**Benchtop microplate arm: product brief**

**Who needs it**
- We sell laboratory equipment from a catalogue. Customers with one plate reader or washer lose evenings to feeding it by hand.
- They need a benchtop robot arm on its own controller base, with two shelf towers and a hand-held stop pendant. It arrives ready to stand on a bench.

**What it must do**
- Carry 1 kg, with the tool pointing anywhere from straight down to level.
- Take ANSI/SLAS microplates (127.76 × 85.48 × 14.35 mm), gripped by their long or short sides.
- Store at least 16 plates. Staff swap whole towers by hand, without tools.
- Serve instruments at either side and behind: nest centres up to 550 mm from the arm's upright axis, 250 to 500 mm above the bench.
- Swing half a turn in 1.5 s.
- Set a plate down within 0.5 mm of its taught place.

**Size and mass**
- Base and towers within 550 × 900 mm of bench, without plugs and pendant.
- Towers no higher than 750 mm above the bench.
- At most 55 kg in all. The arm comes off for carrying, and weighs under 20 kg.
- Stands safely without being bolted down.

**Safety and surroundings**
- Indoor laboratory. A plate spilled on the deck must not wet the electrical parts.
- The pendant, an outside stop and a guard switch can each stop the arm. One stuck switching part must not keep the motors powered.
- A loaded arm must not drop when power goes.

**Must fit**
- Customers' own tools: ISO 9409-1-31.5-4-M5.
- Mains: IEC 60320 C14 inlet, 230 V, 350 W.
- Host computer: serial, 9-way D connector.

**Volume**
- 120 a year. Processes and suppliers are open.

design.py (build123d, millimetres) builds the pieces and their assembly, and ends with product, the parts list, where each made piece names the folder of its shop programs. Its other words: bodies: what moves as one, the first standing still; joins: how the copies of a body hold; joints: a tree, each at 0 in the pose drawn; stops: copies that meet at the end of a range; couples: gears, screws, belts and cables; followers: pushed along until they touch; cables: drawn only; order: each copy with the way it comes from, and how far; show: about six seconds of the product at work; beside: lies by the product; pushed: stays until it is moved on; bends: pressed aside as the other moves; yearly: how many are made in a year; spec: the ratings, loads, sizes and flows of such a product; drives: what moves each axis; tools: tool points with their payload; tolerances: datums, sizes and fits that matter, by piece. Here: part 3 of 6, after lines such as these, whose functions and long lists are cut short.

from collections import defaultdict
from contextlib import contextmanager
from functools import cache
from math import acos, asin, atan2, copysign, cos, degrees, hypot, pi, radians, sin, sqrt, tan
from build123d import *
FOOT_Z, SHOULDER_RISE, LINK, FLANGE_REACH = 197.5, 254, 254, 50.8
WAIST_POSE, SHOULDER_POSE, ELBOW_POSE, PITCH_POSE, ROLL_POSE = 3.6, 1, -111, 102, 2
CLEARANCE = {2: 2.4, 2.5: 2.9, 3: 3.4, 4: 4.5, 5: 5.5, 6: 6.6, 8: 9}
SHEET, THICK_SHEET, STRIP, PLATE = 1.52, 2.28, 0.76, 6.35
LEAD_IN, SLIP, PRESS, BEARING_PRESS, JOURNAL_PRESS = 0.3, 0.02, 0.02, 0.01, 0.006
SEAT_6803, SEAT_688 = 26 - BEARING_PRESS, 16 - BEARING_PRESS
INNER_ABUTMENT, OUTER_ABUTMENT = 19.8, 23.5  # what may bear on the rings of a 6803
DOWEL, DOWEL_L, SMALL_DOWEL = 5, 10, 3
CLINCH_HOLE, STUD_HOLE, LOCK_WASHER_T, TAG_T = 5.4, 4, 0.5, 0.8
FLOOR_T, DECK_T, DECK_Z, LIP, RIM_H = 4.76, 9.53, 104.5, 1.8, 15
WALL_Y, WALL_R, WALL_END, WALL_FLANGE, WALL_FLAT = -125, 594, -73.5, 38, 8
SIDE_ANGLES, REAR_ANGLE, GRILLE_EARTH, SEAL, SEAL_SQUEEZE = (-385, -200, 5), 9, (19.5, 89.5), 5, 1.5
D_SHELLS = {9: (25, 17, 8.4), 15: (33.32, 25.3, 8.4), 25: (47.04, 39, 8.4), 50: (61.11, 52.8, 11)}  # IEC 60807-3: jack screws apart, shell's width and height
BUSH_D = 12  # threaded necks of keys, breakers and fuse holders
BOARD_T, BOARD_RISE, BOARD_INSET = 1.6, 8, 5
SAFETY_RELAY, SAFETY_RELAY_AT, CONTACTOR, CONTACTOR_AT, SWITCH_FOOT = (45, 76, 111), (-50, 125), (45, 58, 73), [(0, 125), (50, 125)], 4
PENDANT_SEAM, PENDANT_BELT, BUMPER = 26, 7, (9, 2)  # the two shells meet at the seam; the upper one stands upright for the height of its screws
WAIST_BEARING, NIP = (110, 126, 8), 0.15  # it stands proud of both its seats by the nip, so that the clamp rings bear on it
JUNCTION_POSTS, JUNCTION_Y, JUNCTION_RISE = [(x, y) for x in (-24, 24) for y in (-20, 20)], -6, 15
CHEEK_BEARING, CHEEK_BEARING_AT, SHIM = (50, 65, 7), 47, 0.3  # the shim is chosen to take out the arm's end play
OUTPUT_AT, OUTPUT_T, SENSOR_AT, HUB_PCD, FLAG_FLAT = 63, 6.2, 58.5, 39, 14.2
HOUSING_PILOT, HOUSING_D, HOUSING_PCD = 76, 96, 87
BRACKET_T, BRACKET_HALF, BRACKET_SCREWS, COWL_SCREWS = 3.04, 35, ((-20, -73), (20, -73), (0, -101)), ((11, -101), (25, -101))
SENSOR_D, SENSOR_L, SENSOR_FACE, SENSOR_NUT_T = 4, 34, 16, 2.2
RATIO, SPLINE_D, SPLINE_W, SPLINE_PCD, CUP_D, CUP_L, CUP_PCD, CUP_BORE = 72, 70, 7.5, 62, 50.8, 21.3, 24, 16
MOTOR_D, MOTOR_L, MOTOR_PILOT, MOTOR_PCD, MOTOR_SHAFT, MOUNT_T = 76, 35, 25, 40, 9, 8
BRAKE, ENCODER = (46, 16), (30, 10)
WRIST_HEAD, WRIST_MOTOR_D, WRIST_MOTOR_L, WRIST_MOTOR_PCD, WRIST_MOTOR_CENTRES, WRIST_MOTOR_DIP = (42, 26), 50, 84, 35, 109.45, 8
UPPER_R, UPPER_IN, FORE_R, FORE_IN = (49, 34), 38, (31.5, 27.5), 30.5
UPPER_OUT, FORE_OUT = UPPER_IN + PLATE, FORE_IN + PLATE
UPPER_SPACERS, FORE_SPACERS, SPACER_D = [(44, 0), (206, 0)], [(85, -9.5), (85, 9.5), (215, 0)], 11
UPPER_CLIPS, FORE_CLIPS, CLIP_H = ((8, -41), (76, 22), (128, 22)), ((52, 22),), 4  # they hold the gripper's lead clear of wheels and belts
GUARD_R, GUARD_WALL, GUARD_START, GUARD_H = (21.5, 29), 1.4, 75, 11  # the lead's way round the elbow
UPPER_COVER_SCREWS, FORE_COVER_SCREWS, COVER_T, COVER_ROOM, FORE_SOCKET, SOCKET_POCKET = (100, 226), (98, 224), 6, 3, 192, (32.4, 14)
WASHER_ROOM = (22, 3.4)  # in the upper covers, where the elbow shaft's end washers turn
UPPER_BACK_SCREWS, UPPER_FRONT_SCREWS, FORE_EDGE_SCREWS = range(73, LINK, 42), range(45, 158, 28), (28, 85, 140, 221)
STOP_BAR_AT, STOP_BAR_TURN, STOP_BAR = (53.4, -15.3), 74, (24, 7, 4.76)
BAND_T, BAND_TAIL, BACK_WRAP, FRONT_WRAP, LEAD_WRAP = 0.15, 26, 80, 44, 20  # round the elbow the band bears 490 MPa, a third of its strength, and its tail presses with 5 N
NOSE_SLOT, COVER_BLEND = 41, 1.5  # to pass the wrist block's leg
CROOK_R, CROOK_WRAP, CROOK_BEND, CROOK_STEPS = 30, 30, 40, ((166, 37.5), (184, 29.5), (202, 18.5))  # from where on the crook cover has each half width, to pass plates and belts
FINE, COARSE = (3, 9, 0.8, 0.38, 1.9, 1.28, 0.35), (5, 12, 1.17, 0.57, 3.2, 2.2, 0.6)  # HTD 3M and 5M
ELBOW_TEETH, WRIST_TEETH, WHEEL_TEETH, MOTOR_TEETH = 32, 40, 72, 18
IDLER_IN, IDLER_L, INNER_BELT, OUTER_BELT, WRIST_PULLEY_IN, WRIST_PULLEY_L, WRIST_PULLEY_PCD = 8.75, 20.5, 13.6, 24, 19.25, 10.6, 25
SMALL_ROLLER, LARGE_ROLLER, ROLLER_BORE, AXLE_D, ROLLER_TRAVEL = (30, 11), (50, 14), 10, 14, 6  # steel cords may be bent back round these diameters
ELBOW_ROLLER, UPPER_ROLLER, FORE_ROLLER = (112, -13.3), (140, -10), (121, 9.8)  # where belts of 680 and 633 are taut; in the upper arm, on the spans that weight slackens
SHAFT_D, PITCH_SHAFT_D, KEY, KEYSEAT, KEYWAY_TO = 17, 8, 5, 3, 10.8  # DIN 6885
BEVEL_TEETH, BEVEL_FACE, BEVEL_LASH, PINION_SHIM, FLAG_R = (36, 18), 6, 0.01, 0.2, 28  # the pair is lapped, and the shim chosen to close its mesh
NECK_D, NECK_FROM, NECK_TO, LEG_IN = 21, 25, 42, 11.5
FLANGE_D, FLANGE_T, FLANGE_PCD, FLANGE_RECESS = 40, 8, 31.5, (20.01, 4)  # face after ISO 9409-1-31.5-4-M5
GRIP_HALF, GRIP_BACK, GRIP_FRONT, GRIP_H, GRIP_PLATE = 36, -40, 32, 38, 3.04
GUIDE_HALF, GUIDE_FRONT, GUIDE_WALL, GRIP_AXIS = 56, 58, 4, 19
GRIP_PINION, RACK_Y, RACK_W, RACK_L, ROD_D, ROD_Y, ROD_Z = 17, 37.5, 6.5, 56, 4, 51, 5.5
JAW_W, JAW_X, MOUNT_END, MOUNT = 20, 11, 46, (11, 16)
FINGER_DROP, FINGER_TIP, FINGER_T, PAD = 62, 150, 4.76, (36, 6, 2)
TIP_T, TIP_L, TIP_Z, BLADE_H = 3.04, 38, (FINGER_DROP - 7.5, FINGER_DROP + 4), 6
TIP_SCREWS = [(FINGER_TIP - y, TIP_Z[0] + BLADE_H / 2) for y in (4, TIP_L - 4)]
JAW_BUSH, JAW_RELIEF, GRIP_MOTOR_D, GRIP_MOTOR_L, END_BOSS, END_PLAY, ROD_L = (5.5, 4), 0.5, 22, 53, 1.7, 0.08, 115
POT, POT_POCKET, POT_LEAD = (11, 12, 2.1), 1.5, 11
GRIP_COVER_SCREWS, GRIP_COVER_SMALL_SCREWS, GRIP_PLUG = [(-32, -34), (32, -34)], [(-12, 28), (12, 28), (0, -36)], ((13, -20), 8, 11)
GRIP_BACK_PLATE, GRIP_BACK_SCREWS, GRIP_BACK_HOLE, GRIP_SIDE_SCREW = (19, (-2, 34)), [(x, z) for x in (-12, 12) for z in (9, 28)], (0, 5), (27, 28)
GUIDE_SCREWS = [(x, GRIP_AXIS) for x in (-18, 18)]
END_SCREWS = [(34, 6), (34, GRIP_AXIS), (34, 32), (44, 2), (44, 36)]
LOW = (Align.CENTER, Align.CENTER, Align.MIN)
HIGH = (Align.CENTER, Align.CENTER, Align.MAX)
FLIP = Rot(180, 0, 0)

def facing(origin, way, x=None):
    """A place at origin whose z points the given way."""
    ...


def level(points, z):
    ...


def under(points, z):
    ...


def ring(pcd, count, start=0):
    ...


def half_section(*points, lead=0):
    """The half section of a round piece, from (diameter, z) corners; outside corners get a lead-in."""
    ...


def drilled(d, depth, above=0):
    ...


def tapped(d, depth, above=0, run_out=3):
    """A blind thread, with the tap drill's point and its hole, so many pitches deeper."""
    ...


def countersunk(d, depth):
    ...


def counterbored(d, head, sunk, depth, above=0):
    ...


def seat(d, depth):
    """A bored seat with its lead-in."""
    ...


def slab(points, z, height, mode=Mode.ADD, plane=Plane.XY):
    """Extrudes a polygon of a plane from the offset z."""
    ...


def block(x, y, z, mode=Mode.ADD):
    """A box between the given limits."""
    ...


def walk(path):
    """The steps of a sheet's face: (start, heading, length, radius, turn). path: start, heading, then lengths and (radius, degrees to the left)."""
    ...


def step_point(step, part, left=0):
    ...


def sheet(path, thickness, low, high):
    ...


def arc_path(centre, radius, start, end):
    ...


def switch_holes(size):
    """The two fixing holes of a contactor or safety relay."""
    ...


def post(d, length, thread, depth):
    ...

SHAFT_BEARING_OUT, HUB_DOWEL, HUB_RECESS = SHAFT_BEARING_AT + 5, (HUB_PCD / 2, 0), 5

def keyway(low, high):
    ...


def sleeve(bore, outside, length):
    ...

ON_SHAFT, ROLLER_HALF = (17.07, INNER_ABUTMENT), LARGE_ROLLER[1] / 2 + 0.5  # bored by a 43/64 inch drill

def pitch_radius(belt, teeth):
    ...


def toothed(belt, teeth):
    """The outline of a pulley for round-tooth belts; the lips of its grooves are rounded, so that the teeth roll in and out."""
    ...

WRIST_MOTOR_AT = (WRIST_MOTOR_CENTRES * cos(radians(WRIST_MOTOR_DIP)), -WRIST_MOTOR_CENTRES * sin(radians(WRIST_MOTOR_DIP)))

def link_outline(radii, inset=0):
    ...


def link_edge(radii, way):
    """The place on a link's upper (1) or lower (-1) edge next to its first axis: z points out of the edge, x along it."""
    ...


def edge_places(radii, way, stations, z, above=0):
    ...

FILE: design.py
def link_plate_holes(radii, spacers, cover_screws, edge_screws, slots):
    """What the plates of both links share. Either face may be the left one, so edges and slots are alike above and below."""
    with Locations(*level(spacers, PLATE)):
        countersunk(5, PLATE)
    with Locations(*level([(s, 0) for s in cover_screws], PLATE)):
        drilled(3, PLATE)
    with Locations(*[p for way in (1, -1) for p in edge_places(radii, way, edge_screws, PLATE / 2)]):
        tapped(2.5, 6.5)
    with BuildSketch() as cuts:
        with Locations(*[(s, way * t) for s, t in slots for way in (1, -1)]):
            SlotCenterToCenter(ROLLER_TRAVEL, CLEARANCE[5], rotation=90)
    extrude(cuts.sketch, PLATE, mode=Mode.SUBTRACT)


STOP_BAR_SCREWS = [(STOP_BAR_AT[0] + k * cos(radians(STOP_BAR_TURN)), STOP_BAR_AT[1] + k * sin(radians(STOP_BAR_TURN))) for k in (-7, 7)]
WRIST_SENSOR_SCREW = (-FLAG_R - 9, 0)


def make_upper_plate():
    with BuildPart() as plate:
        extrude(link_outline(UPPER_R), PLATE, dir=(0, 0, 1))
        link_plate_holes(UPPER_R, UPPER_SPACERS, UPPER_COVER_SCREWS, sorted({*UPPER_BACK_SCREWS, *UPPER_FRONT_SCREWS}), [UPPER_ROLLER, ELBOW_ROLLER])
        with Locations((0, 0, PLATE)):
            seat(SEAT_6803, PLATE)
        with Locations((LINK, 0, PLATE)):
            seat(SEAT_6803, 5)
            drilled(OUTER_ABUTMENT, PLATE)
        for points, d in ((ring(HUB_PCD, 4, 45), 4), ([HUB_DOWEL], DOWEL + SLIP), ([*STOP_BAR_SCREWS, WRIST_SENSOR_SCREW], 3)):
            with Locations(*level(points, PLATE)):
                drilled(d, PLATE)
    return plate.part


def make_forearm_plate():
    with BuildPart() as plate:
        extrude(link_outline(FORE_R), PLATE, dir=(0, 0, 1))
        link_plate_holes(FORE_R, FORE_SPACERS, FORE_COVER_SCREWS, FORE_EDGE_SCREWS, [FORE_ROLLER])
        with Locations((0, 0, PLATE)):
            seat(SHAFT_D + SLIP, PLATE)
        keyway(0, PLATE)
        with Locations((LINK, 0, PLATE)):
            seat(SEAT_688, 5)
            drilled(14, PLATE)
        with BuildSketch():
            with Locations((FORE_SOCKET, 0)):
                RectangleRounded(18.2, 9.6, 2)
        extrude(amount=PLATE, mode=Mode.SUBTRACT)
        with BuildSketch():  # leaves the socket a panel as thin as IEC 60807-3 asks
            with Locations((FORE_SOCKET, 0)):
                RectangleRounded(*SOCKET_POCKET, 2.5)
        extrude(amount=PLATE - SHEET, mode=Mode.SUBTRACT)
        with Locations(*level([(FORE_SOCKET + side * D_SHELLS[9][0] / 2, 0) for side in (-1, 1)], PLATE)):
            drilled(CLEARANCE[3], PLATE)
    return plate.part


def make_upper_spacer():
    return post(SPACER_D, 2 * UPPER_IN, 5, 12)


def make_forearm_spacer():
    return post(SPACER_D, 2 * FORE_IN, 5, 12)

def make_short_roller_post():
    return post(SPACER_D, UPPER_IN - INNER_BELT - SMALL_ROLLER[1] / 2 - 1, 5, 12)


def make_roller_axle():
    """Carries the elbow belt's roller between both plates; the right plate clamps it through the sleeve."""
    end, spigot = 0.2 - UPPER_IN, ROLLER_BORE - SLIP
    with BuildPart() as axle:
        revolve(half_section((0, end), (spigot, end), (spigot, ROLLER_HALF), (AXLE_D, ROLLER_HALF), (AXLE_D, UPPER_IN), (0, UPPER_IN), lead=LEAD_IN), Axis.Z)
        with Locations(Pos(0, 0, UPPER_IN), Pos(0, 0, end) * FLIP):
            tapped(5, 12)
    return axle.part


def make_lead_guard():
    """A curved channel on the right forearm plate, which keeps the gripper's lead off the belts as it wraps the elbow."""
    inside, outside = (2 * r for r in GUARD_R)
    web = inside + 2 * GUARD_WALL
    with BuildPart() as guard:
        revolve(half_section((inside, 0), (outside, 0), (outside, GUARD_WALL), (web, GUARD_WALL), (web, GUARD_H - GUARD_WALL), (outside, GUARD_H - GUARD_WALL), (outside, GUARD_H), (inside, GUARD_H)), Axis.Z, 180)
    return guard.part


def make_stop_bar():
    """Meets the turret's neck 4 degrees below the shoulder's range."""
    with BuildPart() as bar:
        with BuildSketch():
            RectangleRounded(*STOP_BAR[:2], 1.5)
        extrude(amount=STOP_BAR[2])
        with Locations(*level([(-7, 0), (7, 0)], STOP_BAR[2])):
            drilled(CLEARANCE[3], STOP_BAR[2])
    return bar.part


def back_path(radii, run, thickness, wrap):
    """Along a link's back toward its first axis, and so many degrees round it."""
    edge = Plane(link_edge(radii, 1))
    start = edge.from_local_coords((run, 0, thickness))
    return ((start.X, start.Y), 180 + degrees(atan2(edge.x_dir.Y, edge.x_dir.X)), run, (radii[0] + thickness, wrap))


def strip_holes(radii, inside, screws, thickness):
    with Locations(*[p for side in (-1, 1) for p in edge_places(radii, 1, screws, side * (inside + PLATE / 2), thickness)]):
        drilled(CLEARANCE[2.5], thickness)


BACK_STRIP_PATH = back_path(UPPER_R, LINK - 1, STRIP, BACK_WRAP)
FRONT_STRIP_PATH = back_path(UPPER_R, UPPER_FRONT_SCREWS[-1] + 6, STRIP, FRONT_WRAP)


def make_upper_back_strip():
    """Its tail wraps the shoulder, slotted for the wrist motors' belts."""
    with BuildPart() as strip:
        sheet(BACK_STRIP_PATH, STRIP, -UPPER_OUT, UPPER_OUT)
        for side in (-1, 1):
            block((-60, 47), (0, 60), (side * (OUTER_BELT - 5.2), side * (OUTER_BELT + 5.2)), Mode.SUBTRACT)
        strip_holes(UPPER_R, UPPER_IN, UPPER_BACK_SCREWS, STRIP)
    return strip.part


def make_upper_front_strip():
    """Drawn turned over. Its tail wraps the shoulder, and closes the turret's front as the arm rises."""
    with BuildPart() as strip:
        sheet(FRONT_STRIP_PATH, STRIP, -UPPER_OUT, UPPER_OUT)
        with Locations(Rot(0, 0, LEAD_WRAP)):  # the gripper's lead enters at the tail's corner
            block((-UPPER_R[0], 0), (0, 2 * UPPER_R[0]), (UPPER_IN - 2 * CLIP_H, UPPER_OUT), Mode.SUBTRACT)
        strip_holes(UPPER_R, UPPER_IN, UPPER_FRONT_SCREWS, STRIP)
    return strip.part


def crook_path():
    """Round the elbow's pulley, along a tangent, and through a slight bend onto the end of the front strip."""
    edge, lap = Plane(link_edge(UPPER_R, 1)), 16
    centre = edge.from_local_coords((UPPER_FRONT_SCREWS[-1] - 6 + lap, 0, STRIP + SHEET - CROOK_BEND)) - Vector(LINK, 0)
    run = sqrt(centre.length**2 - (CROOK_BEND - CROOK_R) ** 2)
    slope = degrees(atan2(centre.Y, centre.X) - atan2(CROOK_BEND - CROOK_R, run))
    start = Vector(LINK, 0) + Vector(CROOK_R, 0).rotate(Axis.Z, slope - 90 - CROOK_WRAP)
    return ((start.X, start.Y), slope - CROOK_WRAP, (CROOK_R, CROOK_WRAP), run, (CROOK_BEND, 180 + degrees(atan2(edge.x_dir.Y, edge.x_dir.X)) - slope), lap)


def make_crook_cover():
    """Drawn turned over."""
    with BuildPart() as cover:
        sheet(crook_path(), SHEET, -UPPER_OUT, UPPER_OUT)
        for start, half in CROOK_STEPS:
            for side in (-1, 1):
                block((start, 2 * LINK), (0, UPPER_R[0]), (side * half, side * UPPER_OUT), Mode.SUBTRACT)
        with Locations(*[p for side in (-1, 1) for p in edge_places(UPPER_R, 1, UPPER_FRONT_SCREWS[-1:], side * (UPPER_IN + PLATE / 2), STRIP + SHEET)]):
            drilled(CLEARANCE[2.5], SHEET)
    return cover.part


UNDER_SCREWS, NOSE_LAP = FORE_EDGE_SCREWS[1:], FORE_EDGE_SCREWS[-1] - 5
FORE_LEAN = asin((FORE_R[0] - FORE_R[1]) / LINK)
UNDER_START = Plane(link_edge(FORE_R, -1)).from_local_coords((UNDER_SCREWS[0] - 6, 0, STRIP))
UNDER_STRIP_PATH = ((UNDER_START.X, UNDER_START.Y), degrees(FORE_LEAN), LINK * cos(FORE_LEAN) - UNDER_SCREWS[0] + 6,
                    (FORE_R[1] + STRIP + BAND_T / 2, 180 - 2 * degrees(FORE_LEAN)), LINK * cos(FORE_LEAN) - NOSE_LAP)


def make_forearm_under_strip():
    """Closes the forearm's underside and wraps its nose, slotted for the wrist's neck. The two ends lap the band, under its last screws."""
    with BuildPart() as strip:
        sheet(UNDER_STRIP_PATH, STRIP, -FORE_OUT, FORE_OUT)
        with BuildSketch(Plane.XZ):
            with Locations((UNDER_SCREWS[-1] + 5, 0)):
                RectangleRounded(LINK, NOSE_SLOT, 8, align=(Align.MIN, Align.CENTER))
        extrude(amount=FORE_R[0] + 2, both=True, mode=Mode.SUBTRACT)
        block((0, LINK), (0, FORE_R[0] + 2), (-NOSE_SLOT / 2, NOSE_SLOT / 2), Mode.SUBTRACT)
        for way, stations, above in ((-1, UNDER_SCREWS, STRIP), (1, UNDER_SCREWS[-1:], STRIP + BAND_T)):
            with Locations(*[p for side in (-1, 1) for p in edge_places(FORE_R, way, stations, side * (FORE_IN + PLATE / 2), above + 0.01)]):
                drilled(CLEARANCE[2.5], STRIP + 0.02)
    return strip.part


BAND_WRAP = -ELBOW_POSE - 6
BAND_PATH = (*back_path(FORE_R, FORE_EDGE_SCREWS[-1] + 5, BAND_T, BAND_WRAP), BAND_TAIL)
BAND_SCREWS = [FORE_EDGE_SCREWS[k] for k in (0, 2, 3)]


def make_forearm_band():
    """Closes the forearm's back. Its springy tail wraps the elbow, and slides on the glide tape under the upper arm's strip as the elbow opens."""
    with BuildPart() as band:
        sheet(BAND_PATH, BAND_T, -FORE_OUT, FORE_OUT)
        strip_holes(FORE_R, FORE_IN, BAND_SCREWS, BAND_T)
    return band.part


def link_cover(radii, start, screws, facet, socket=None, washer=None):
    """A shallow shell on a link's plate, cut off along the curve start, with a long bevel toward the link's back."""

    def plan(inset):
        with BuildSketch() as outline:
            add(link_outline(radii, inset))
            with BuildLine():
                ThreePointArc(*[(x + inset, y) for x, y in start])
                Polyline((start[-1][0] + inset, start[-1][1]), (-60, start[-1][1]), (-60, start[0][1]), (start[0][0] + inset, start[0][1]))
            make_face(mode=Mode.SUBTRACT)
            fillet(outline.vertices().filter_by_position(Axis.X, 0, LINK / 2), 1.2 if inset else COVER_BLEND + 0.5)
        return outline.sketch

    (a, b, deepest), top = [Vector(*p) for p in facet], Vector(0, 0, COVER_T)
    bevel = Plane(a + top, z_dir=(b - a).cross(deepest - a))
    with BuildPart() as cover:
        extrude(plan(0), COVER_T, dir=(0, 0, 1))
        split(bisect_by=bevel, keep=Keep.BOTTOM)
        crown = [edge for face in cover.faces() if face.normal_at().Z > 0.9 for edge in face.edges()]
        fillet([edge for edge in crown if crown.count(edge) == 1], COVER_BLEND)
        extrude(plan(2), COVER_ROOM, dir=(0, 0, 1), mode=Mode.SUBTRACT)
        if washer:
            with Locations((washer, 0)):
                Cylinder(WASHER_ROOM[0] / 2, WASHER_ROOM[1], align=LOW, mode=Mode.SUBTRACT)
        with Locations(*[(s, 0) for s in screws]):
            Cylinder(5.5, COVER_ROOM, align=LOW)
        with Locations(*level([(s, 0) for s in screws], COVER_T)):
            counterbored(3, 7.5, 3, COVER_T)
        if socket:
            with BuildSketch():
                with Locations((socket, 0)):
                    RectangleRounded(33, 15, 1.5)
                    Rectangle(9, 20)
            extrude(amount=COVER_T, mode=Mode.SUBTRACT)
    return cover.part


def make_left_upper_cover():
    return link_cover(UPPER_R, ((76, 52), (62, 8), (70, -52)), UPPER_COVER_SCREWS, ((62, 8), (250, 36), (72, 45, -1.7)), washer=LINK)


def make_right_upper_cover():
    return mirror(make_left_upper_cover(), Plane.XY)


def make_left_forearm_cover():
    return link_cover(FORE_R, ((24, 36), (62, 3), (94, -36)), FORE_COVER_SCREWS, ((40, 31), (270, 4), (254, 27.5, -1.7)), FORE_SOCKET)


def make_right_forearm_cover():
    return mirror(make_left_forearm_cover(), Plane.XY)


# ================================================================ wrist: x toward the flange, z along the pitch axis
TO_FLANGE = Rot(0, 90, 0)
WRIST_PULLEY_OUT = WRIST_PULLEY_IN + WRIST_PULLEY_L
GEAR_SEAT = WRIST_PULLEY_OUT - 12


def make_wrist_block():
    r = NECK_D / 2
    with BuildPart() as wrist:
        with BuildSketch(Plane.XY.offset(LEG_IN)) as leg:
            Circle(16.5)
            with Locations((NECK_FROM + 4, 0)):
                Rectangle(NECK_FROM + 4, NECK_D + 1, align=(Align.MAX, Align.CENTER))
            fillet(leg.vertices().filter_by_position(Axis.X, 5, 20), 6)
        extrude(amount=WRIST_PULLEY_IN - LEG_IN)
        with BuildSketch(Plane.XY.offset(WRIST_PULLEY_IN)):
            Circle((SEAT_688 - SLIP) / 2)
        extrude(amount=WRIST_PULLEY_L)
        block((NECK_FROM, NECK_FROM + 4), (-r - 0.5, r + 0.5), (-r - 0.5, LEG_IN))
        with BuildSketch(Plane.YZ.offset(NECK_FROM)):
            Circle(r)
        extrude(amount=NECK_TO - NECK_FROM)
        with Locations(Pos(NECK_TO, 0, 0) * TO_FLANGE, Pos(NECK_FROM, 0, 0) * TO_FLANGE * FLIP):  # a shoulder between the roll bearings holds the flange both ways
            seat(SEAT_688, 5)
            drilled(14, NECK_TO - NECK_FROM)
        with Locations((0, 0, WRIST_PULLEY_OUT)):
            seat(PITCH_SHAFT_D, WRIST_PULLEY_OUT - LEG_IN)
        with Locations(*level(ring(WRIST_PULLEY_PCD, 3), WRIST_PULLEY_IN)):
            drilled(3, WRIST_PULLEY_IN - LEG_IN)
    return wrist.part


def make_pitch_shaft():
    end = FORE_OUT - 0.2
    with BuildPart() as shaft:
        revolve(half_section((0, -end), (PITCH_SHAFT_D, -end), (PITCH_SHAFT_D, -GEAR_SEAT), (10.5, -GEAR_SEAT), (10.5, LEG_IN), (PITCH_SHAFT_D + PRESS, LEG_IN), (PITCH_SHAFT_D + PRESS, WRIST_PULLEY_OUT - 2),
                             (PITCH_SHAFT_D, WRIST_PULLEY_OUT - 1), (PITCH_SHAFT_D, end), (0, end), lead=LEAD_IN), Axis.Z)
        with Locations(Pos(0, 0, end), Pos(0, 0, -end) * FLIP):
            tapped(5, 10)
    return shaft.part


PINION_PIN_AT, FLANGE_DOWEL, FLANGE_SCREWS = 21.5, (FLANGE_PCD / 2, 0), ring(FLANGE_PCD, 4, 45)


def make_tool_flange():
    """Flange and roll shaft in one; z is the distance from the pitch axis."""
    back, (recess, depth) = FLANGE_REACH - FLANGE_T, FLANGE_RECESS
    with BuildPart() as flange:
        revolve(half_section((0, 14), (8, 14), (8, NECK_FROM - 1), (8 + JOURNAL_PRESS, NECK_FROM), (8 + JOURNAL_PRESS, NECK_TO), (10.5, NECK_TO), (10.5, back), (FLANGE_D - SLIP, back), (FLANGE_D - SLIP, FLANGE_REACH), (recess, FLANGE_REACH), (recess, FLANGE_REACH - depth),
                             (0, FLANGE_REACH - depth), lead=LEAD_IN), Axis.Z)
        for points, d in ((FLANGE_SCREWS, 5), ([FLANGE_DOWEL], DOWEL + BEARING_PRESS)):
            with Locations(*level(points, FLANGE_REACH)):
                drilled(d, FLANGE_T)
        with Locations(facing((0, 4, PINION_PIN_AT), (0, 1, 0))):
            drilled(SMALL_DOWEL - PRESS, 8)
    return flange.part


# ================================================================ gripper: z out of the flange, y toward the fingers
GRIP_BODY_H = GRIP_H - GRIP_PLATE
GRIP_LEAD_AT = (-22, 22)
RACK_SCREW_Z = GRIP_PINION / 2 + 3.6
JAW_BACK, JAW_FRONT = RACK_Y + RACK_W, GUIDE_FRONT + 0.3


def forward(x, y, z):
    return facing((x, y, z), (0, 1, 0), (1, 0, 0))


def backward(x, y, z):
    return facing((x, y, z), (0, -1, 0), (1, 0, 0))


def make_gripper_body():
    with BuildPart() as body:
        block((-GRIP_HALF, GRIP_HALF), (GRIP_BACK, GRIP_FRONT), (0, GRIP_BODY_H))
        with BuildSketch(Plane.XY.offset(5)):
            with Locations((0, GRIP_FRONT - 9)):
                RectangleRounded(2 * GRIP_HALF - 16, GRIP_FRONT - GRIP_BACK - 17, 7, align=(Align.CENTER, Align.MAX))
        extrude(amount=GRIP_H, mode=Mode.SUBTRACT)
        Cylinder(FLANGE_D / 2 + 2.5, 4, align=HIGH)
        with Locations(Pos(0, 0, -4) * FLIP):
            seat(FLANGE_D + SLIP, 4)
        for points, d in ((FLANGE_SCREWS, CLEARANCE[5]), ([FLANGE_DOWEL], DOWEL - PRESS)):
            with Locations(*level(points, 5)):
                drilled(d, 5)
        with Locations(*level(GRIP_COVER_SCREWS, GRIP_BODY_H)):
            tapped(3, 6.5)
        with Locations(*level(GRIP_COVER_SMALL_SCREWS[:2], GRIP_BODY_H), facing((-GRIP_HALF, *GRIP_SIDE_SCREW), (-1, 0, 0))):
            tapped(2.5, 7)
        with Locations((*GRIP_COVER_SMALL_SCREWS[2], GRIP_BODY_H)):
            drilled(2.5, 6)
        for points, d in ((GRIP_BACK_SCREWS, 4), ([(0, GRIP_AXIS)], GRIP_MOTOR_D + 0.4)):  # the motor goes in here, once the flange's screws are tight
            with Locations(*[backward(x, GRIP_BACK, z) for x, z in points]):
                drilled(d, 8)
        with Locations(*[forward(x, GRIP_FRONT, z) for x, z in GUIDE_SCREWS]):
            drilled(4, 9)
        with Locations(forward(0, GRIP_FRONT, GRIP_AXIS)):
            drilled(27, 10)
        with Locations(facing((GRIP_HALF, *GRIP_LEAD_AT), (1, 0, 0))):
            drilled(6.5, 8)
    return body.part


def make_gripper_cover():
    with BuildPart() as cover:
        block((-GRIP_HALF, GRIP_HALF), (GRIP_BACK, GRIP_FRONT), (0, GRIP_PLATE))
        with Locations(*level(GRIP_COVER_SCREWS, GRIP_PLATE)):
            countersunk(3, GRIP_PLATE)
        for points, d in ((GRIP_COVER_SMALL_SCREWS, CLEARANCE[2.5]), ([GRIP_PLUG[0]], GRIP_PLUG[1])):
            with Locations(*level(points, GRIP_PLATE)):
                drilled(d, GRIP_PLATE)
    return cover.part


def make_gripper_back():
    half, heights = GRIP_BACK_PLATE
    with BuildPart() as plate:
        block((-half, half), heights, (0, PLATE))
        with Locations(*level(GRIP_BACK_SCREWS, PLATE)):
            countersunk(4, PLATE)
        with Locations((*GRIP_BACK_HOLE, PLATE)):
            drilled(CLEARANCE[5], PLATE)
    return plate.part


def make_jaw_guide():
    with BuildPart() as guide:
        block((-GUIDE_HALF, GUIDE_HALF), (GRIP_FRONT, GUIDE_FRONT), (0, GRIP_H))
        block((-GUIDE_HALF, GUIDE_HALF), (GRIP_FRONT + GUIDE_WALL, GUIDE_FRONT), (GUIDE_WALL, GRIP_H - GUIDE_WALL), Mode.SUBTRACT)
        for points, d in ((GUIDE_SCREWS, 4), ([(-8.5, GRIP_AXIS), (8.5, GRIP_AXIS)], 2)):
            with Locations(*[forward(x, GRIP_FRONT + GUIDE_WALL, z) for x, z in points]):
                countersunk(d, GUIDE_WALL)
        with Locations(forward(0, GRIP_FRONT + GUIDE_WALL, GRIP_AXIS)):
            drilled(10.1, GUIDE_WALL)
        with BuildSketch(Plane.XZ.offset(-GRIP_FRONT - GUIDE_WALL)):  # holds the potentiometer's case
            with Locations((0, GRIP_AXIS + 2.5)):
                RectangleRounded(POT[0] + 0.1, POT[1] + 11, 3.3)
        extrude(amount=POT_POCKET, mode=Mode.SUBTRACT)
        with Locations(forward(0, GRIP_FRONT + GUIDE_WALL, GRIP_AXIS + POT_LEAD)):
            drilled(3.5, GUIDE_WALL)
        with Locations((0, RACK_Y + 1, GRIP_H)):  # for oiling the racks
            drilled(CLEARANCE[3], GUIDE_WALL)
        with Locations(*[facing((side * GUIDE_HALF, y, z), (side, 0, 0)) for y, z in END_SCREWS for side in (-1, 1)]):
            tapped(2, 6)
    return guide.part


def make_guide_end():
    """Its boss seats in the guide's channel, and holds the rods' ends; x is the gripper's y, and y runs from the guide's middle."""
    half = GRIP_AXIS - GUIDE_WALL - END_PLAY
    with BuildPart() as plate:
        block((GRIP_FRONT, GUIDE_FRONT), (-GRIP_AXIS, GRIP_AXIS), (0, GRIP_PLATE))
        block((GRIP_FRONT + GUIDE_WALL, GUIDE_FRONT), (-half, half), (-END_BOSS, 0))
        with Locations(*level([(y, z - GRIP_AXIS) for y, z in END_SCREWS], GRIP_PLATE)):
            drilled(CLEARANCE[2], GRIP_PLATE)
        with Locations(*under([(ROD_Y, -ROD_Z), (ROD_Y, ROD_Z)], -END_BOSS)):
            drilled(ROD_D + SLIP, ROD_L / 2 + 0.1 - GUIDE_HALF + END_BOSS)
    return plate.part


def make_jaw():
    """Slides on the two rods, in four dry bushes; z runs from the guide's middle."""
    half = GRIP_AXIS - GUIDE_WALL - 0.3
    with BuildPart() as jaw:
        block((-JAW_W / 2, JAW_W / 2), (JAW_BACK, JAW_FRONT), (-half, half))
        block((-JAW_W, JAW_W), (JAW_BACK, JAW_BACK + JAW_RELIEF), (-half, GRIP_PINION / 2 - 1), Mode.SUBTRACT)  # the other jaw's rack passes here
        with Locations(*[facing((JAW_W / 2, ROD_Y, z), (1, 0, 0)) for z in (-ROD_Z, ROD_Z)]):
            drilled(JAW_BUSH[0], JAW_W)
        for z, d in ((0, 3), (RACK_SCREW_Z, CLEARANCE[2])):
            with Locations(*[forward(x, JAW_FRONT, z) for x in (-5, 5)]):
                drilled(d, JAW_FRONT - JAW_BACK)
    return jaw.part


def make_finger_mount():
    with BuildPart() as mount:
        block((-JAW_W / 2, MOUNT_END - JAW_X), (0, MOUNT[0]), (-MOUNT[1] / 2, MOUNT[1] / 2))
        with Locations(*[forward(x, MOUNT[0], 0) for x in (-5, 5)]):
            counterbored(3, 6, 5, MOUNT[0])
        with Locations(*[facing((MOUNT_END - JAW_X, MOUNT[0] / 2, z), (1, 0, 0)) for z in (-4, 4)]):
            tapped(3, 8.5)
    return mount.part


def finger():
    """A cranked blade; x and y are the gripper's y and z."""
    x, top, knee, level_z = JAW_FRONT, GRIP_AXIS + MOUNT[1] / 2, FINGER_TIP - TIP_L - 12, TIP_Z[0]
    with BuildPart() as blade:
        with BuildSketch() as outline:
            Polygon((x, top - MOUNT[1]), (x + MOUNT[0], top - MOUNT[1]), (x + MOUNT[0], top + 1), (knee + 2, level_z), (FINGER_TIP, level_z), (FINGER_TIP, level_z + BLADE_H),
                    (knee - 1, level_z + BLADE_H), (x, top + 4), align=None)
            fillet(outline.vertices(), 1.5)
        extrude(amount=FINGER_T, dir=(0, 0, 1))
        with Locations(*level([(x + MOUNT[0] / 2, GRIP_AXIS + z) for z in (-4, 4)], FINGER_T)):
            countersunk(3, FINGER_T)
        with Locations(*level(TIP_SCREWS, FINGER_T)):
            countersunk(2, FINGER_T)
    return blade.part


def make_right_finger():
    return finger()


def make_left_finger():
    return mirror(finger(), Plane.XY)


def make_finger_tip():
    """Hangs below its blade and carries the pad."""
    with BuildPart() as tip:
        block((FINGER_TIP - TIP_L, FINGER_TIP), TIP_Z, (0, TIP_T))
        with Locations(*level(TIP_SCREWS, TIP_T)):
            drilled(2, TIP_T)
    return tip.part


# ================================================================ bought parts
HEADS = {"Cap": ("ISO4762", {2: (3.8, 2, 1.5), 2.5: (4.5, 2.5, 2), 3: (5.5, 3, 2.5), 4: (7, 4, 3), 5: (8.5, 5, 4), 6: (10, 6, 5), 8: (13, 8, 6)}),
         "Button": ("ISO7380", {2.5: (4.7, 1.4, 1.5), 3: (5.7, 1.65, 2), 4: (7.6, 2.2, 2.5), 5: (9.5, 2.75, 3)}),
         "Countersunk": ("ISO10642", {2: (4.48, 1.24, 1.3), 3: (6.72, 1.86, 2), 4: (8.96, 2.48, 2.5), 5: (11.2, 3.1, 3), 8: (17.92, 4.96, 5)})}
BALL_BEARINGS = {"6803": (17, 26, 5, 19.9), "688": (8, 16, 5, 10.6), "Cheek": (*CHEEK_BEARING, 55), "Waist": (*WAIST_BEARING, 117)}  # bore, outside, width, inner ring's outside


def turned(*points, lead=0):
    with BuildPart() as piece:
        revolve(half_section(*points, lead=lead), Axis.Z)
    return piece.part


def hexagon(flats, low, high, mode=Mode.ADD):
    slab(ring(flats / cos(pi / 6), 6), low, high - low, mode)


def make_screw(kind, d, length):
    head, high, key = HEADS[kind][1][d]
    top = {"Cap": [(d, 0), (head, 0), (head, 0.9 * high), (head - 0.2 * high, high), (0, high)], "Countersunk": [(d, -high), (head, 0), (0, 0)],
           "Button": [(d, 0), (head, 0), (head, 0.15 * high), (0.9 * head, 0.4 * high), (0.42 * head, high), (0, high)]}[kind]
    with BuildPart() as screw:
        revolve(half_section((0, -length), (0.77 * d, -length), (d, 0.12 * d - length), *top), Axis.Z)
        hexagon(key, top[-1][1] - 0.6 * high, top[-1][1], Mode.SUBTRACT)
    return screw.part


def make_tapping_screw(length):
    with BuildPart() as screw:
        revolve(half_section((0, -length), (1.5, -length), (2.9, 1.5 - length), (2.9, 0), (5.6, 0), (5.6, 1.1), (3.6, 2.3), (0, 2.3)), Axis.Z)
        for size in ((3, 0.7), (0.7, 3)):
            with Locations((0, 0, 2.3)):
                Box(*size, 1.2, align=HIGH, mode=Mode.SUBTRACT)
    return screw.part


def make_set_screw():
    with BuildPart() as screw:
        revolve(half_section((0, -4), (2.3, -4), (3, -3.64), (3, 0), (0, 0)), Axis.Z)
        hexagon(1.5, -1.56, 0, Mode.SUBTRACT)
    return screw.part


def nut(flats, d, high):
    with BuildPart() as piece:
        hexagon(flats, 0, high)
        with Locations((0, 0, high)):
            drilled(d, high)
    return piece.part


def make_thin_nut_m5():
    return nut(8, 5, 2.5)


def make_sensor_nut():
    return nut(7, SENSOR_D, SENSOR_NUT_T)


def make_nut_m4():
    return nut(7, 4, 3.2)


def lock_nut(flats, d, high, over_all):
    """A nut with a nylon insert."""
    with BuildPart() as piece:
        add(nut(flats, d, high))
        revolve(half_section((d, high), (0.94 * flats, high), (0.8 * flats, over_all), (d, over_all)), Axis.Z)
    return piece.part


def make_lock_nut_m4():
    return lock_nut(7, 4, 3.2, 5)


def make_lock_nut_m6():
    return lock_nut(10, 6, 5.2, 7)


def make_gland_nut():
    return nut(17, BUSH_D, 5)


def make_clinch_nut():
    return turned((4, -0.9), (CLINCH_HOLE, -0.9), (CLINCH_HOLE, 0), (7.9, 0), (7.9, 2), (4, 2))


def make_panel_nut():
    return sleeve(BUSH_D, 15.4, 3)


def make_stop_nut():
    return sleeve(22, 28, 5)


def standoff(flats, high, stud):
    with BuildPart() as pillar:
        hexagon(flats, 0, high)
        Cylinder(1.5, stud, align=HIGH)
        with Locations((0, 0, high)):
            drilled(3, high - 1)
    return pillar.part


def make_board_standoff():
    return standoff(5.5, BOARD_RISE, 4.5)


def make_long_standoff():
    return standoff(5.5, JUNCTION_RISE, 6)


def make_jack_screw():
    return standoff(4.75, 4.8, 5)


def make_display_standoff():
    return sleeve(3, 4.2, 10)


def pin(d, length):
    return turned((0, 0), (d, 0), (d, length), (0, length), lead=LEAD_IN)


def make_foot_dowel():
    return pin(6, 16)


def make_dowel():
    return pin(DOWEL, DOWEL_L)


def make_stop_dowel():
    return pin(DOWEL, DOWEL_L)


def make_coupling_dowel():
    return pin(SMALL_DOWEL, DOWEL_L)


def make_pinion_pin():
    return pin(SMALL_DOWEL, 14)


def make_jaw_rod():
    return pin(ROD_D, ROD_L)


def square_key(width, length):
    with BuildPart() as key:
        Box(width, width, length, align=(Align.MIN, Align.CENTER, Align.CENTER))
    return key.part


def make_pulley_key():
    return square_key(KEY, 14)


def make_plate_key():
    return square_key(KEY, 6)


def make_motor_key():
    return square_key(3, 7)


def make_large_washer():
    return sleeve(3.2, 12, 1)


def make_washer_m4():
    return sleeve(4.3, 9, 0.8)


def make_pinion_shim():
    return sleeve(8.1, 10.5, PINION_SHIM)


def make_spring_washer():
    return sleeve(3.1, 6.2, 0.8)


def make_shim_ring():
    return sleeve(CHEEK_BEARING[0] + 0.1, 62, SHIM)


def make_jaw_bush():
    return sleeve(ROD_D + 0.03, JAW_BUSH[0] + PRESS, JAW_BUSH[1])


def make_o_ring():
    with BuildPart() as seal:
        Torus((HOUSING_PILOT + 1.5) / 2, 0.75)
    return seal.part


def make_bearing(name, outer):
    bore, outside, width, split_d = BALL_BEARINGS[name]
    if outer:
        return turned((split_d + 0.1, 0.3), (outside - 2.4, 0.3), (outside - 2.4, 0), (outside, 0), (outside, width), (outside - 2.4, width), (outside - 2.4, width - 0.3), (split_d + 0.1, width - 0.3))
    return sleeve(bore, split_d, width)


def make_circular_spline():
    """The parts of the strain wave set and of its motor share one origin: the circular spline's face toward the motor."""
    with BuildPart() as spline:
        revolve(half_section((CUP_D + 0.1, -SPLINE_W), (SPLINE_D, -SPLINE_W), (SPLINE_D, 0), (CUP_D + 0.1, 0), lead=0.5), Axis.Z)
        with Locations(*ring(SPLINE_PCD, 12)):
            drilled(3.5, SPLINE_W)
    return spline.part


CUP_END = -SPLINE_W - CUP_L


def make_flexspline():
    with BuildPart() as cup:
        revolve(half_section((CUP_BORE, CUP_END), (32, CUP_END), (32, CUP_END + 1.5), (CUP_D - 4, CUP_END + 1.5), (CUP_D - 0.6, CUP_END + 3.2), (CUP_D - 0.6, -SPLINE_W - 0.6), (CUP_D, -SPLINE_W), (CUP_D, -0.3),
                             (CUP_D - 1.8, -0.3), (CUP_D - 1.8, CUP_END + 3.4), (CUP_D - 4.4, CUP_END + 2.1), (32, CUP_END + 2.1), (32, CUP_END + 4), (CUP_BORE, CUP_END + 4)), Axis.Z)
        with Locations(*level(ring(CUP_PCD, 8), CUP_END + 4)):
            drilled(3.5, 4)
    return cup.part


def make_wave_generator():
    with BuildPart() as plug:
        revolve(half_section((MOTOR_SHAFT, -SPLINE_W), (38, -SPLINE_W), (38, -5), (45, -5), (45, -SPLINE_W), (CUP_D - 1.9, -SPLINE_W), (CUP_D - 1.9, -0.4), (45, -0.4), (45, -2.9), (38, -2.9), (38, -0.4),
                             (21, -0.4), (21, 4.5), (MOTOR_SHAFT, 4.5)), Axis.Z)
        block((0, MOTOR_SHAFT / 2 + 1.4), (-1.5, 1.5), (-SPLINE_W, 4.5), Mode.SUBTRACT)
    return plug.part


MOTOR_END = MOUNT_T + MOTOR_L


def make_motor_stator():
    """The can with its magnets, end shields, bearings and shaft seal."""
    with BuildPart() as can:
        revolve(half_section((12.1, MOUNT_T - 2), (MOTOR_PILOT, MOUNT_T - 2), (MOTOR_PILOT, MOUNT_T), (MOTOR_D, MOUNT_T), (MOTOR_D, MOTOR_END), (12.1, MOTOR_END), (12.1, MOTOR_END - 4), (56, MOTOR_END - 4),
                             (56, MOUNT_T + 8), (12.1, MOUNT_T + 8), lead=0.6), Axis.Z)
        with Locations(*under(ring(MOTOR_PCD, 4, 45), MOUNT_T)):
            drilled(4, 7)
    return can.part


def motor_rotor(tail):
    with BuildPart() as rotor:
        revolve(half_section((0, 0.2 - SPLINE_W), (MOTOR_SHAFT, 0.2 - SPLINE_W), (MOTOR_SHAFT, 4.5), (12, 4.5), (12, MOUNT_T + 9), (55, MOUNT_T + 9), (55, MOTOR_END - 10), (26, MOTOR_END - 10), (26, MOTOR_END - 5),
                             (12, MOTOR_END - 5), (12, MOTOR_END), (6, MOTOR_END), (6, MOTOR_END + tail), (0, MOTOR_END + tail)), Axis.Z)
        with Locations(Pos(0, 0, 0.2 - SPLINE_W) * FLIP):
            drilled(3, 9)
        block((MOTOR_SHAFT / 2 - 1.7, 9), (-1.5, 1.5), (-4, 3), Mode.SUBTRACT)
    return rotor.part


def make_waist_motor_rotor():
    return motor_rotor(ENCODER[1] - 3)


def make_arm_motor_rotor():
    return motor_rotor(BRAKE[1] + ENCODER[1] - 3)


def make_brake():
    """Coil body, armature and pressure plate; the disc lies between the last two."""
    d, high = BRAKE
    return turned((8, 0), (d, 0), (d, high), (8, high), (8, 6.1), (d - 7, 6.1), (d - 7, 1.9), (8, 1.9), lead=0.5)


def make_brake_disc():
    return turned((6, 2), (BRAKE[0] - 9, 2), (BRAKE[0] - 9, 6), (6, 6))


def make_encoder():
    d, high = ENCODER
    with BuildPart() as case:
        Cylinder(d / 2, high, align=LOW)
        block((0, d / 2 + 7), (-8, 8), (0, high))  # read head and keyed socket
        revolve(half_section((0, 0), (8, 0), (8, 2), (d - 4, 2), (d - 4, high - 1.5), (0, high - 1.5)), Axis.Z, mode=Mode.SUBTRACT)
    return case.part


def make_code_wheel():
    return turned((6, 3), (10, 3), (10, 5), (ENCODER[0] - 6, 5), (ENCODER[0] - 6, 5.6), (6, 5.6))


def make_wrist_motor_case():
    """Planetary head and motor; z runs from the mounting face toward the tail."""
    with BuildPart() as case:
        revolve(half_section((6.05, -2), (22, -2), (22, 0), (WRIST_HEAD[0], 0), WRIST_HEAD, (WRIST_MOTOR_D, WRIST_HEAD[1]), (WRIST_MOTOR_D, WRIST_MOTOR_L), (0, WRIST_MOTOR_L), (0, 12), (6.05, 12), lead=0.5), Axis.Z)
        with Locations(*under(ring(WRIST_MOTOR_PCD, 4, 45), 0)):
            drilled(3, 7)
    return case.part


MOTOR_PULLEY_AT, PULLEY_SCREW_AT = BRACKET_HALF + BRACKET_T - OUTER_BELT, 8.8


def make_wrist_motor_shaft():
    with BuildPart() as shaft:
        revolve(half_section((0, -25), (6, -25), (6, 11.9), (0, 11.9), lead=LEAD_IN), Axis.Z)
        block((-4, 4), (2.5, 4), (-25, -3), Mode.SUBTRACT)
    return shaft.part


def make_motor_pulley():
    with BuildPart() as pulley:
        extrude(toothed(FINE, MOTOR_TEETH), 5, both=True)
        with Locations((0, 0, -5.5), (0, 0, 5.5)):
            Cylinder(pitch_radius(FINE, MOTOR_TEETH) + 1.5, 1)
        with Locations((0, 0, 6)):
            Cylinder(7, 5.5, align=LOW)
        with Locations((0, 0, 11.5)):
            drilled(6, 17.5)
        with Locations(forward(0, 7, PULLEY_SCREW_AT)):
            drilled(3, 5)
    return pulley.part


def make_belt(belt, wheels):
    """An endless toothed belt round wheels (x, y, pitch radius), counter-clockwise; a negative radius is a roller on its back."""
    pitch, width, back, land, groove, depth, _ = belt
    ways = [degrees(atan2(b[1] - a[1], b[0] - a[0]) - asin((b[2] - a[2]) / hypot(b[0] - a[0], b[1] - a[1]))) for a, b in zip(wheels, wheels[1:] + wheels[:1])]
    first = wheels[0]
    path = [(first[0] + first[2] * sin(radians(ways[0])), first[1] - first[2] * cos(radians(ways[0]))), ways[0]]
    for a, b, way, onward in zip(wheels, wheels[1:] + wheels[:1], ways, ways[1:] + ways[:1]):
        path += [sqrt((b[0] - a[0]) ** 2 + (b[1] - a[1]) ** 2 - (b[2] - a[2]) ** 2), (abs(b[2]), (onward - way) % 360 - 360 * (b[2] < 0))]
    steps = walk(path)
    length = sum(step[2] for step in steps)

    def point(s, inward):
        for step in steps:
            if s <= step[2]:
                return step_point(step, s / step[2], inward)
            s -= step[2]

    teeth = round(length / pitch)
    tooth = ((-0.5 * groove, land), (-0.25 * groove, land + 0.92 * depth), (0.25 * groove, land + 0.92 * depth), (0.5 * groove, land))
    inside = Wire.make_polygon([point((k + 0.5) * length / teeth + u, h) for k in range(teeth) for u, h in tooth])
    outside = Wire([Edge.make_three_point_arc(*(step_point(s, p, -back) for p in (0, 0.5, 1))) if s[4] else Edge.make_line(step_point(s, 0, -back), step_point(s, 1, -back)) for s in steps])
    with BuildPart() as loop:
        extrude(Pos(0, 0, -width / 2) * Face(outside, [inside]), width, dir=(0, 0, 1))
    return loop.part


def link_belt(belt, teeth, at, roller):
    r, pressed = pitch_radius(belt, teeth), (*at, -roller[0] / 2 - belt[2])
    return make_belt(belt, [(0, 0, r), (LINK, 0, r), pressed] if at[1] > 0 else [(LINK, 0, r), (0, 0, r), pressed])

def make_elbow_belt():
    return link_belt(COARSE, ELBOW_TEETH, ELBOW_ROLLER, LARGE_ROLLER)


def make_upper_belt():
    return link_belt(FINE, WRIST_TEETH, UPPER_ROLLER, SMALL_ROLLER)


def make_forearm_belt():
    return link_belt(FINE, WRIST_TEETH, FORE_ROLLER, SMALL_ROLLER)


def make_motor_belt():
    return make_belt(FINE, [(0, 0, pitch_radius(FINE, WHEEL_TEETH)), (-WRIST_MOTOR_AT[0], WRIST_MOTOR_AT[1], pitch_radius(FINE, MOTOR_TEETH))])


def make_tension_roller():
    """A plain idler on a stud; its shoulder lies on z = 0."""
    d, width = SMALL_ROLLER
    with BuildPart() as roller:
        revolve(half_section((0, -width - 1), (d, -width - 1), (d, -1), (SPACER_D, -1), (SPACER_D, 0), (5, 0), (5, 9), (0, 9), lead=LEAD_IN), Axis.Z)
        hexagon(4, -width - 1, -width + 3, Mode.SUBTRACT)
    return roller.part


def make_elbow_roller():
    d, half = LARGE_ROLLER[0], LARGE_ROLLER[1] / 2
    face = [(ROLLER_BORE, ROLLER_HALF), (AXLE_D + 1, ROLLER_HALF), (AXLE_D + 1, half - 2), (d - 6, half - 2), (d - 6, half), (d, half)]
    return turned(*face, *[(across, -z) for across, z in face[::-1]])


def flank(radius, backlash):
    """One involute flank of module 1 on a wheel of that pitch radius: (height above the pitch circle, half thickness), from root to tip."""
    base, involute = radius * cos(radians(20)), lambda a: tan(a) - a
    angle = lambda r: (pi / 2 - backlash) / (2 * radius) + involute(radians(20)) - involute(acos(min(base / r, 1)))
    return [((radius + h) * cos(angle(radius + h)) - radius, (radius + h) * sin(angle(radius + h))) for h in (-1.4, -0.5, 0, 0.5, 1)]


def bevel_teeth(teeth, mate):
    """Straight bevel teeth of module 1 whose cones meet at the origin, and the corners of their root cone as (diameter, z)."""
    cone, heel = atan2(teeth, mate), hypot(teeth, mate) / 2
    toe = 1 - BEVEL_FACE / heel
    at = lambda h, u: Vector(heel * sin(cone) + h * cos(cone), u, heel * cos(cone) - h * sin(cone))
    side = flank(teeth / 2 / cos(cone), BEVEL_LASH)
    outline = [at(h, u) for h, u in side] + [at(h, -u) for h, u in side[::-1]]
    tooth = Solid.make_loft([Wire.make_polygon([p * f for p in outline]) for f in (0.998, toe + 0.002)], ruled=True)
    with PolarLocations(0, teeth):
        add(tooth)
    return [(2 * p.X, p.Z) for p in (at(-1.25, 0) * toe, at(-1.25, 0))]


def make_bevel_gear():
    with BuildPart() as gear:
        toe, heel = bevel_teeth(*BEVEL_TEETH)
        revolve(half_section((12, toe[1]), toe, heel, (33, heel[1] + 1.9), (33, WRIST_PULLEY_IN), (16, WRIST_PULLEY_IN), (16, GEAR_SEAT), (14, GEAR_SEAT), (14, 15), (12, 15)), Axis.Z)
        with Locations(*level(ring(WRIST_PULLEY_PCD, 3), WRIST_PULLEY_IN)):
            drilled(3, 7)
    return gear.part


def make_bevel_pinion():
    with BuildPart() as pinion:
        toe, heel = bevel_teeth(*BEVEL_TEETH[::-1])
        revolve(half_section((8, toe[1]), toe, heel, (14.8, heel[1] + 0.3), (14.8, NECK_FROM - 0.6), (10.5, NECK_FROM - 0.6), (10.5, NECK_FROM - PINION_SHIM), (8, NECK_FROM - PINION_SHIM)), Axis.Z)
        with Locations(forward(0, 8, PINION_PIN_AT)):  # reamed together with the shaft, once the mesh is set
            drilled(SMALL_DOWEL - PRESS, 16)
    return pinion.part


def make_grip_pinion():
    r, side = GRIP_PINION / 2, flank(GRIP_PINION / 2, 0.1)
    with BuildPart() as pinion:
        with BuildSketch():
            Circle(r - 1.25)
            with PolarLocations(0, GRIP_PINION):
                Polygon(*[(r + h, -u) for h, u in side], *[(r + h, u) for h, u in side[::-1]], align=None)
            Circle(2 + SLIP, mode=Mode.SUBTRACT)
        extrude(amount=RACK_W - 0.5)
        block((1.5, 2.2), (-1.6, 1.6), (0, RACK_W - 0.5))  # the flat of its bore
    return pinion.part


def rack(phase):
    """Its origin is its jaw's; with the jaws shut a gap lies phase beside the pinion's axis."""
    line, gap = GRIP_PINION / 2, pi / 4 + 0.05
    gaps = [x for k in range(-12, 11) if JAW_W / 2 - RACK_L + 1.5 < (x := k * pi + phase - JAW_X) < JAW_W / 2 - 1.5]
    with BuildPart() as bar:
        block((JAW_W / 2 - RACK_L, JAW_W / 2), (RACK_Y, JAW_BACK), (line - 1, line + 6))
        with BuildSketch(Plane.XZ.offset(-RACK_Y)):
            with Locations(*[(x, line) for x in gaps]):
                Polygon(*[(s * (gap - h * tan(radians(20))), h) for s, h in ((-1, -1), (1, -1), (1, 1.25), (-1, 1.25))], align=None)
        extrude(amount=-RACK_W, mode=Mode.SUBTRACT)
        with Locations(*[forward(x, JAW_BACK, RACK_SCREW_Z) for x in (-5, 5)]):
            drilled(2, RACK_W)
    return bar.part


def make_left_rack():
    return rack(pi / 2)


def make_right_rack():
    return rack(0)


def make_grip_motor():
    """z runs from the mounting face toward the pinion."""
    with BuildPart() as case:
        revolve(half_section((4.05, 2), (10, 2), (10, 0), (GRIP_MOTOR_D, 0), (GRIP_MOTOR_D, -GRIP_MOTOR_L), (0, -GRIP_MOTOR_L), (0, -8), (4.05, -8), lead=0.4), Axis.Z)
        with Locations((-8.5, 0), (8.5, 0)):
            drilled(2, 5)
    return case.part


POT_Z = GUIDE_WALL - POT_POCKET


def make_grip_potentiometer():
    """Sits round the gear motor's output shaft, which turns half a turn over the jaws' stroke."""
    with BuildPart() as case:
        block((-POT[0] / 2, POT[0] / 2), (POT[0] / 2 - POT[1], POT[0] / 2), (POT_Z, POT_Z + POT[2]))
        with Locations((0, 0, POT_Z + POT[2])):
            drilled(6.1, POT[2])
    return case.part


def make_grip_potentiometer_rotor():
    with BuildPart() as rotor:
        add(Pos(0, 0, POT_Z) * sleeve(4, 6, POT[2]))
        block((1.5, 2.2), (-1.6, 1.6), (POT_Z, POT_Z + POT[2]))  # the flat of its bore
    return rotor.part


def make_grip_motor_shaft():
    with BuildPart() as shaft:
        revolve(half_section((0, -7.9), (4, -7.9), (4, JAW_BACK - GRIP_FRONT - 0.3), (0, JAW_BACK - GRIP_FRONT - 0.3)), Axis.Z)
        block((1.5, 3), (-3, 3), (POT_Z, 20), Mode.SUBTRACT)
    return shaft.part


def make_finger_pad():
    with BuildPart() as pad:
        Box(*PAD, align=LOW)
    return pad.part


def make_barrel_sensor():
    """Its sensing face lies on z = 0."""
    return turned((0, 0), (SENSOR_D, 0), (SENSOR_D, SENSOR_L), (0, SENSOR_L), lead=LEAD_IN)


def make_flat_sensor():
    with BuildPart() as sensor:
        block((-4, 13), (-4, 4), (0, 4.7))
        with Locations((0, 0, 4.7)):
            counterbored(3, 6, 2, 4.7)
    return sensor.part


def make_d_socket(ways):
    """The front of its flange lies on z = 0."""
    apart, width, height = D_SHELLS[ways]
    with BuildPart() as socket:
        with BuildSketch():
            RectangleRounded(apart + 5.8, height + 4.2, 1)
        extrude(amount=-1)
        with BuildSketch() as shell:
            Trapezoid(width, height, 80, rotation=180)
            fillet(shell.vertices(), 2)
        extrude(amount=6)
        extrude(shell.sketch, -7)
        with GridLocations(apart, 0, 2, 1):
            Cylinder(2.6, 4, align=HIGH)
            drilled(3, 4)
        with Locations((0, 0, 6)):
            with GridLocations(2.77, 2.84, ways // (3 if ways > 25 else 2), 3 if ways > 25 else 2):
                Box(1, 1, 3, align=HIGH, mode=Mode.SUBTRACT)
    return socket.part


def make_pendant_plug():
    """A 25-way plug in a metal hood; its ears lie on the jack screws at z = 0."""
    apart, width, height = D_SHELLS[25]
    with BuildPart() as plug:
        block((-apart / 2 - 4, apart / 2 + 4), (-6, 6), (0, 5))
        slab([(-20.5, 0), (20.5, 0), (20.5, 34), (7, 42), (7, 47), (-7, 47), (-7, 42), (-20.5, 34)], -8, 16, plane=Plane.XZ)
        with Locations(*level([(-apart / 2, 0), (apart / 2, 0)], 5)):
            drilled(CLEARANCE[3], 5)
        with Locations((0, 0, 0.1)):
            Box(width + 0.4, height + 0.4, 1, mode=Mode.SUBTRACT)
    return plug.part


def panel_part(front, neck, behind, square):
    """A part for a round hole: what stands in front (size, low, high), then its threaded neck and its body."""
    with BuildPart() as part:
        revolve(half_section((0, 0), (BUSH_D, 0), (BUSH_D, -neck), (BUSH_D - 1, -neck), (BUSH_D - 1, -behind), (0, -behind)), Axis.Z)
        for size, low, high in front:
            with BuildSketch(Plane.XY.offset(low)):
                RectangleRounded(size, size, 1) if square else Circle(size / 2)
            extrude(amount=high - low)
    return part.part


def make_green_key():
    return panel_part([(15, 0, 2), (13, 2, 7)], 10, 26, True)


def make_pendant_key():
    return panel_part([(19, 0, 2), (16, 2, 5)], 10, 26, True)


def make_bumper():
    with BuildPart() as bumper:
        Cylinder(BUMPER[0] / 2, BUMPER[1], align=LOW)
    return bumper.part


def make_key_guard():
    with BuildPart() as guard:
        Box(31, 27, 7, align=LOW)
        with Locations((0, 0, 1)):
            Box(23, 21, 6, align=LOW, mode=Mode.SUBTRACT)
            drilled(BUSH_D + 0.3, 1)
    return guard.part


def make_breaker():
    return panel_part([(15, 0, 3), (9, 3, 7)], 10, 36, True)


def make_fuse_holder():
    with BuildPart() as holder:
        add(panel_part([(14.5, 0, 4), (12.5, 4, 13)], 10, 34, False))
        block((-4, 4), (-0.7, 0.7), (11.5, 13), Mode.SUBTRACT)
    return holder.part


GLAND_PATH = ((19, 0), 0, (34, 75), 42)


def make_gland():
    """A cable gland with a ribbed bend protector, which the cord bends upward."""
    bend, tail = walk(GLAND_PATH)
    at = lambda step, part: facing((0, -step_point(step, part).Y, step_point(step, part).X), (0, -sin(radians(step[1] + step[4] * part)), cos(radians(step[1] + step[4] * part))))
    ribs = [at(bend, k / 6) for k in range(1, 6)] + [at(tail, k / 6) for k in range(6)]
    with BuildPart() as gland:
        revolve(half_section((6, -9), (BUSH_D, -9), (BUSH_D, 0), (15, 0), (15, 19), (6, 19)), Axis.Z)
        for low, high in ((0, 5), (9, 17)):
            with BuildSketch(Plane.XY.offset(low)):
                RegularPolygon(8.5, 6, major_radius=False)
                Circle(3, mode=Mode.SUBTRACT)
            extrude(amount=high - low)
        with BuildSketch(Plane.XY.offset(19)):
            Circle(4.5)
            Circle(3, mode=Mode.SUBTRACT)
        revolve(axis=Axis((0, -bend[3], 19), (1, 0, 0)), revolution_arc=bend[4])
        add(at(tail, 0) * sleeve(6, 9, tail[2]))
        for k, place in enumerate(ribs):
            add(place * Solid.revolve(half_section((7, 1), (15 - 0.3 * k, 1), (15 - 0.3 * k, 4), (7, 4)), 360, Axis.Z))
    return gland.part


def make_gripper_plug():
    """A nine-way plug in a low metal hood; its ears lie on the jack screws at z = 0."""
    apart, width, height = D_SHELLS[9]
    with BuildPart() as plug:
        block((-apart / 2 - 3, apart / 2 + 3), (-6, 6), (0, 3))
        with BuildSketch(Plane.XY.offset(3)):
            RectangleRounded(width + 1, 12, 3)
        with BuildSketch(Plane.XY.offset(20)):
            RectangleRounded(8, 7.5, 3)
        loft()
        with Locations(*level([(-apart / 2, 0), (apart / 2, 0)], 3)):
            drilled(CLEARANCE[3], 3)
        Box(width + 0.4, height + 0.4, 1, align=LOW, mode=Mode.SUBTRACT)
    return plug.part


def make_loop_plug():
    """A nine-way plug that closes both channels of a loop whose socket isn't in use; its flange lies on the jack screws at z = 0."""
    apart, width, height = D_SHELLS[9]
    with BuildPart() as plug:
        with BuildSketch():
            RectangleRounded(apart + 5.8, height + 4.2, 1)
        extrude(amount=1)
        with BuildSketch():
            RectangleRounded(width + 2, height + 2.4, 2)
        extrude(amount=15)
        fillet(plug.edges().group_by(Axis.Z)[-1], 1.5)
        with Locations(*level([(-apart / 2, 0), (apart / 2, 0)], 1)):
            drilled(CLEARANCE[3], 1)
        Box(width + 0.4, height + 0.4, 0.6, align=LOW, mode=Mode.SUBTRACT)
    return plug.part


def switchgear(size, poles):
    """A case on a foot with two fixing holes, and a row of screw terminals on each shoulder."""
    width, length, height = size
    with BuildPart() as case:
        Box(width, length, SWITCH_FOOT, align=LOW)
        Box(width, length - 20, height - 14, align=LOW)
        Box(width, length - 40, height, align=LOW)
        with Locations(*level(switch_holes(size), SWITCH_FOOT)):
            drilled(CLEARANCE[4], SWITCH_FOOT)
        with Locations((0, 0, height - 14)):
            with GridLocations(width / poles, length - 30, poles, 2):
                drilled(5, 3)
    return case.part


def make_safety_relay():
    return switchgear(SAFETY_RELAY, 6)


def make_contactor():
    return switchgear(CONTACTOR, 5)


def make_wall_seal():
    """Stuck to the deck and squeezed by the wall's back, it keeps spills off the power parts; drawn at its free size."""
    inside, sweep = WALL_R - THICK_SHEET + SEAL_SQUEEZE, degrees(asin(226 / WALL_R))
    with BuildPart() as strip:
        sheet(arc_path((0, WALL_Y + WALL_R), inside, -90 - sweep, -90 + sweep), SEAL, DECK_Z, DECK_Z + SEAL)
    return strip.part


def make_stop_button():
    with BuildPart() as button:
        revolve(half_section((0, -40), (21, -40), (21, -14), (22, -14), (22, 0), (28, 0), (28, 6), (18, 6), (18, 11), (30, 11), (30, 18), (25, 21.5), (12, 23), (0, 23)), Axis.Z)
    return button.part


def make_stop_disc():
    return sleeve(22.3, 52, 1)
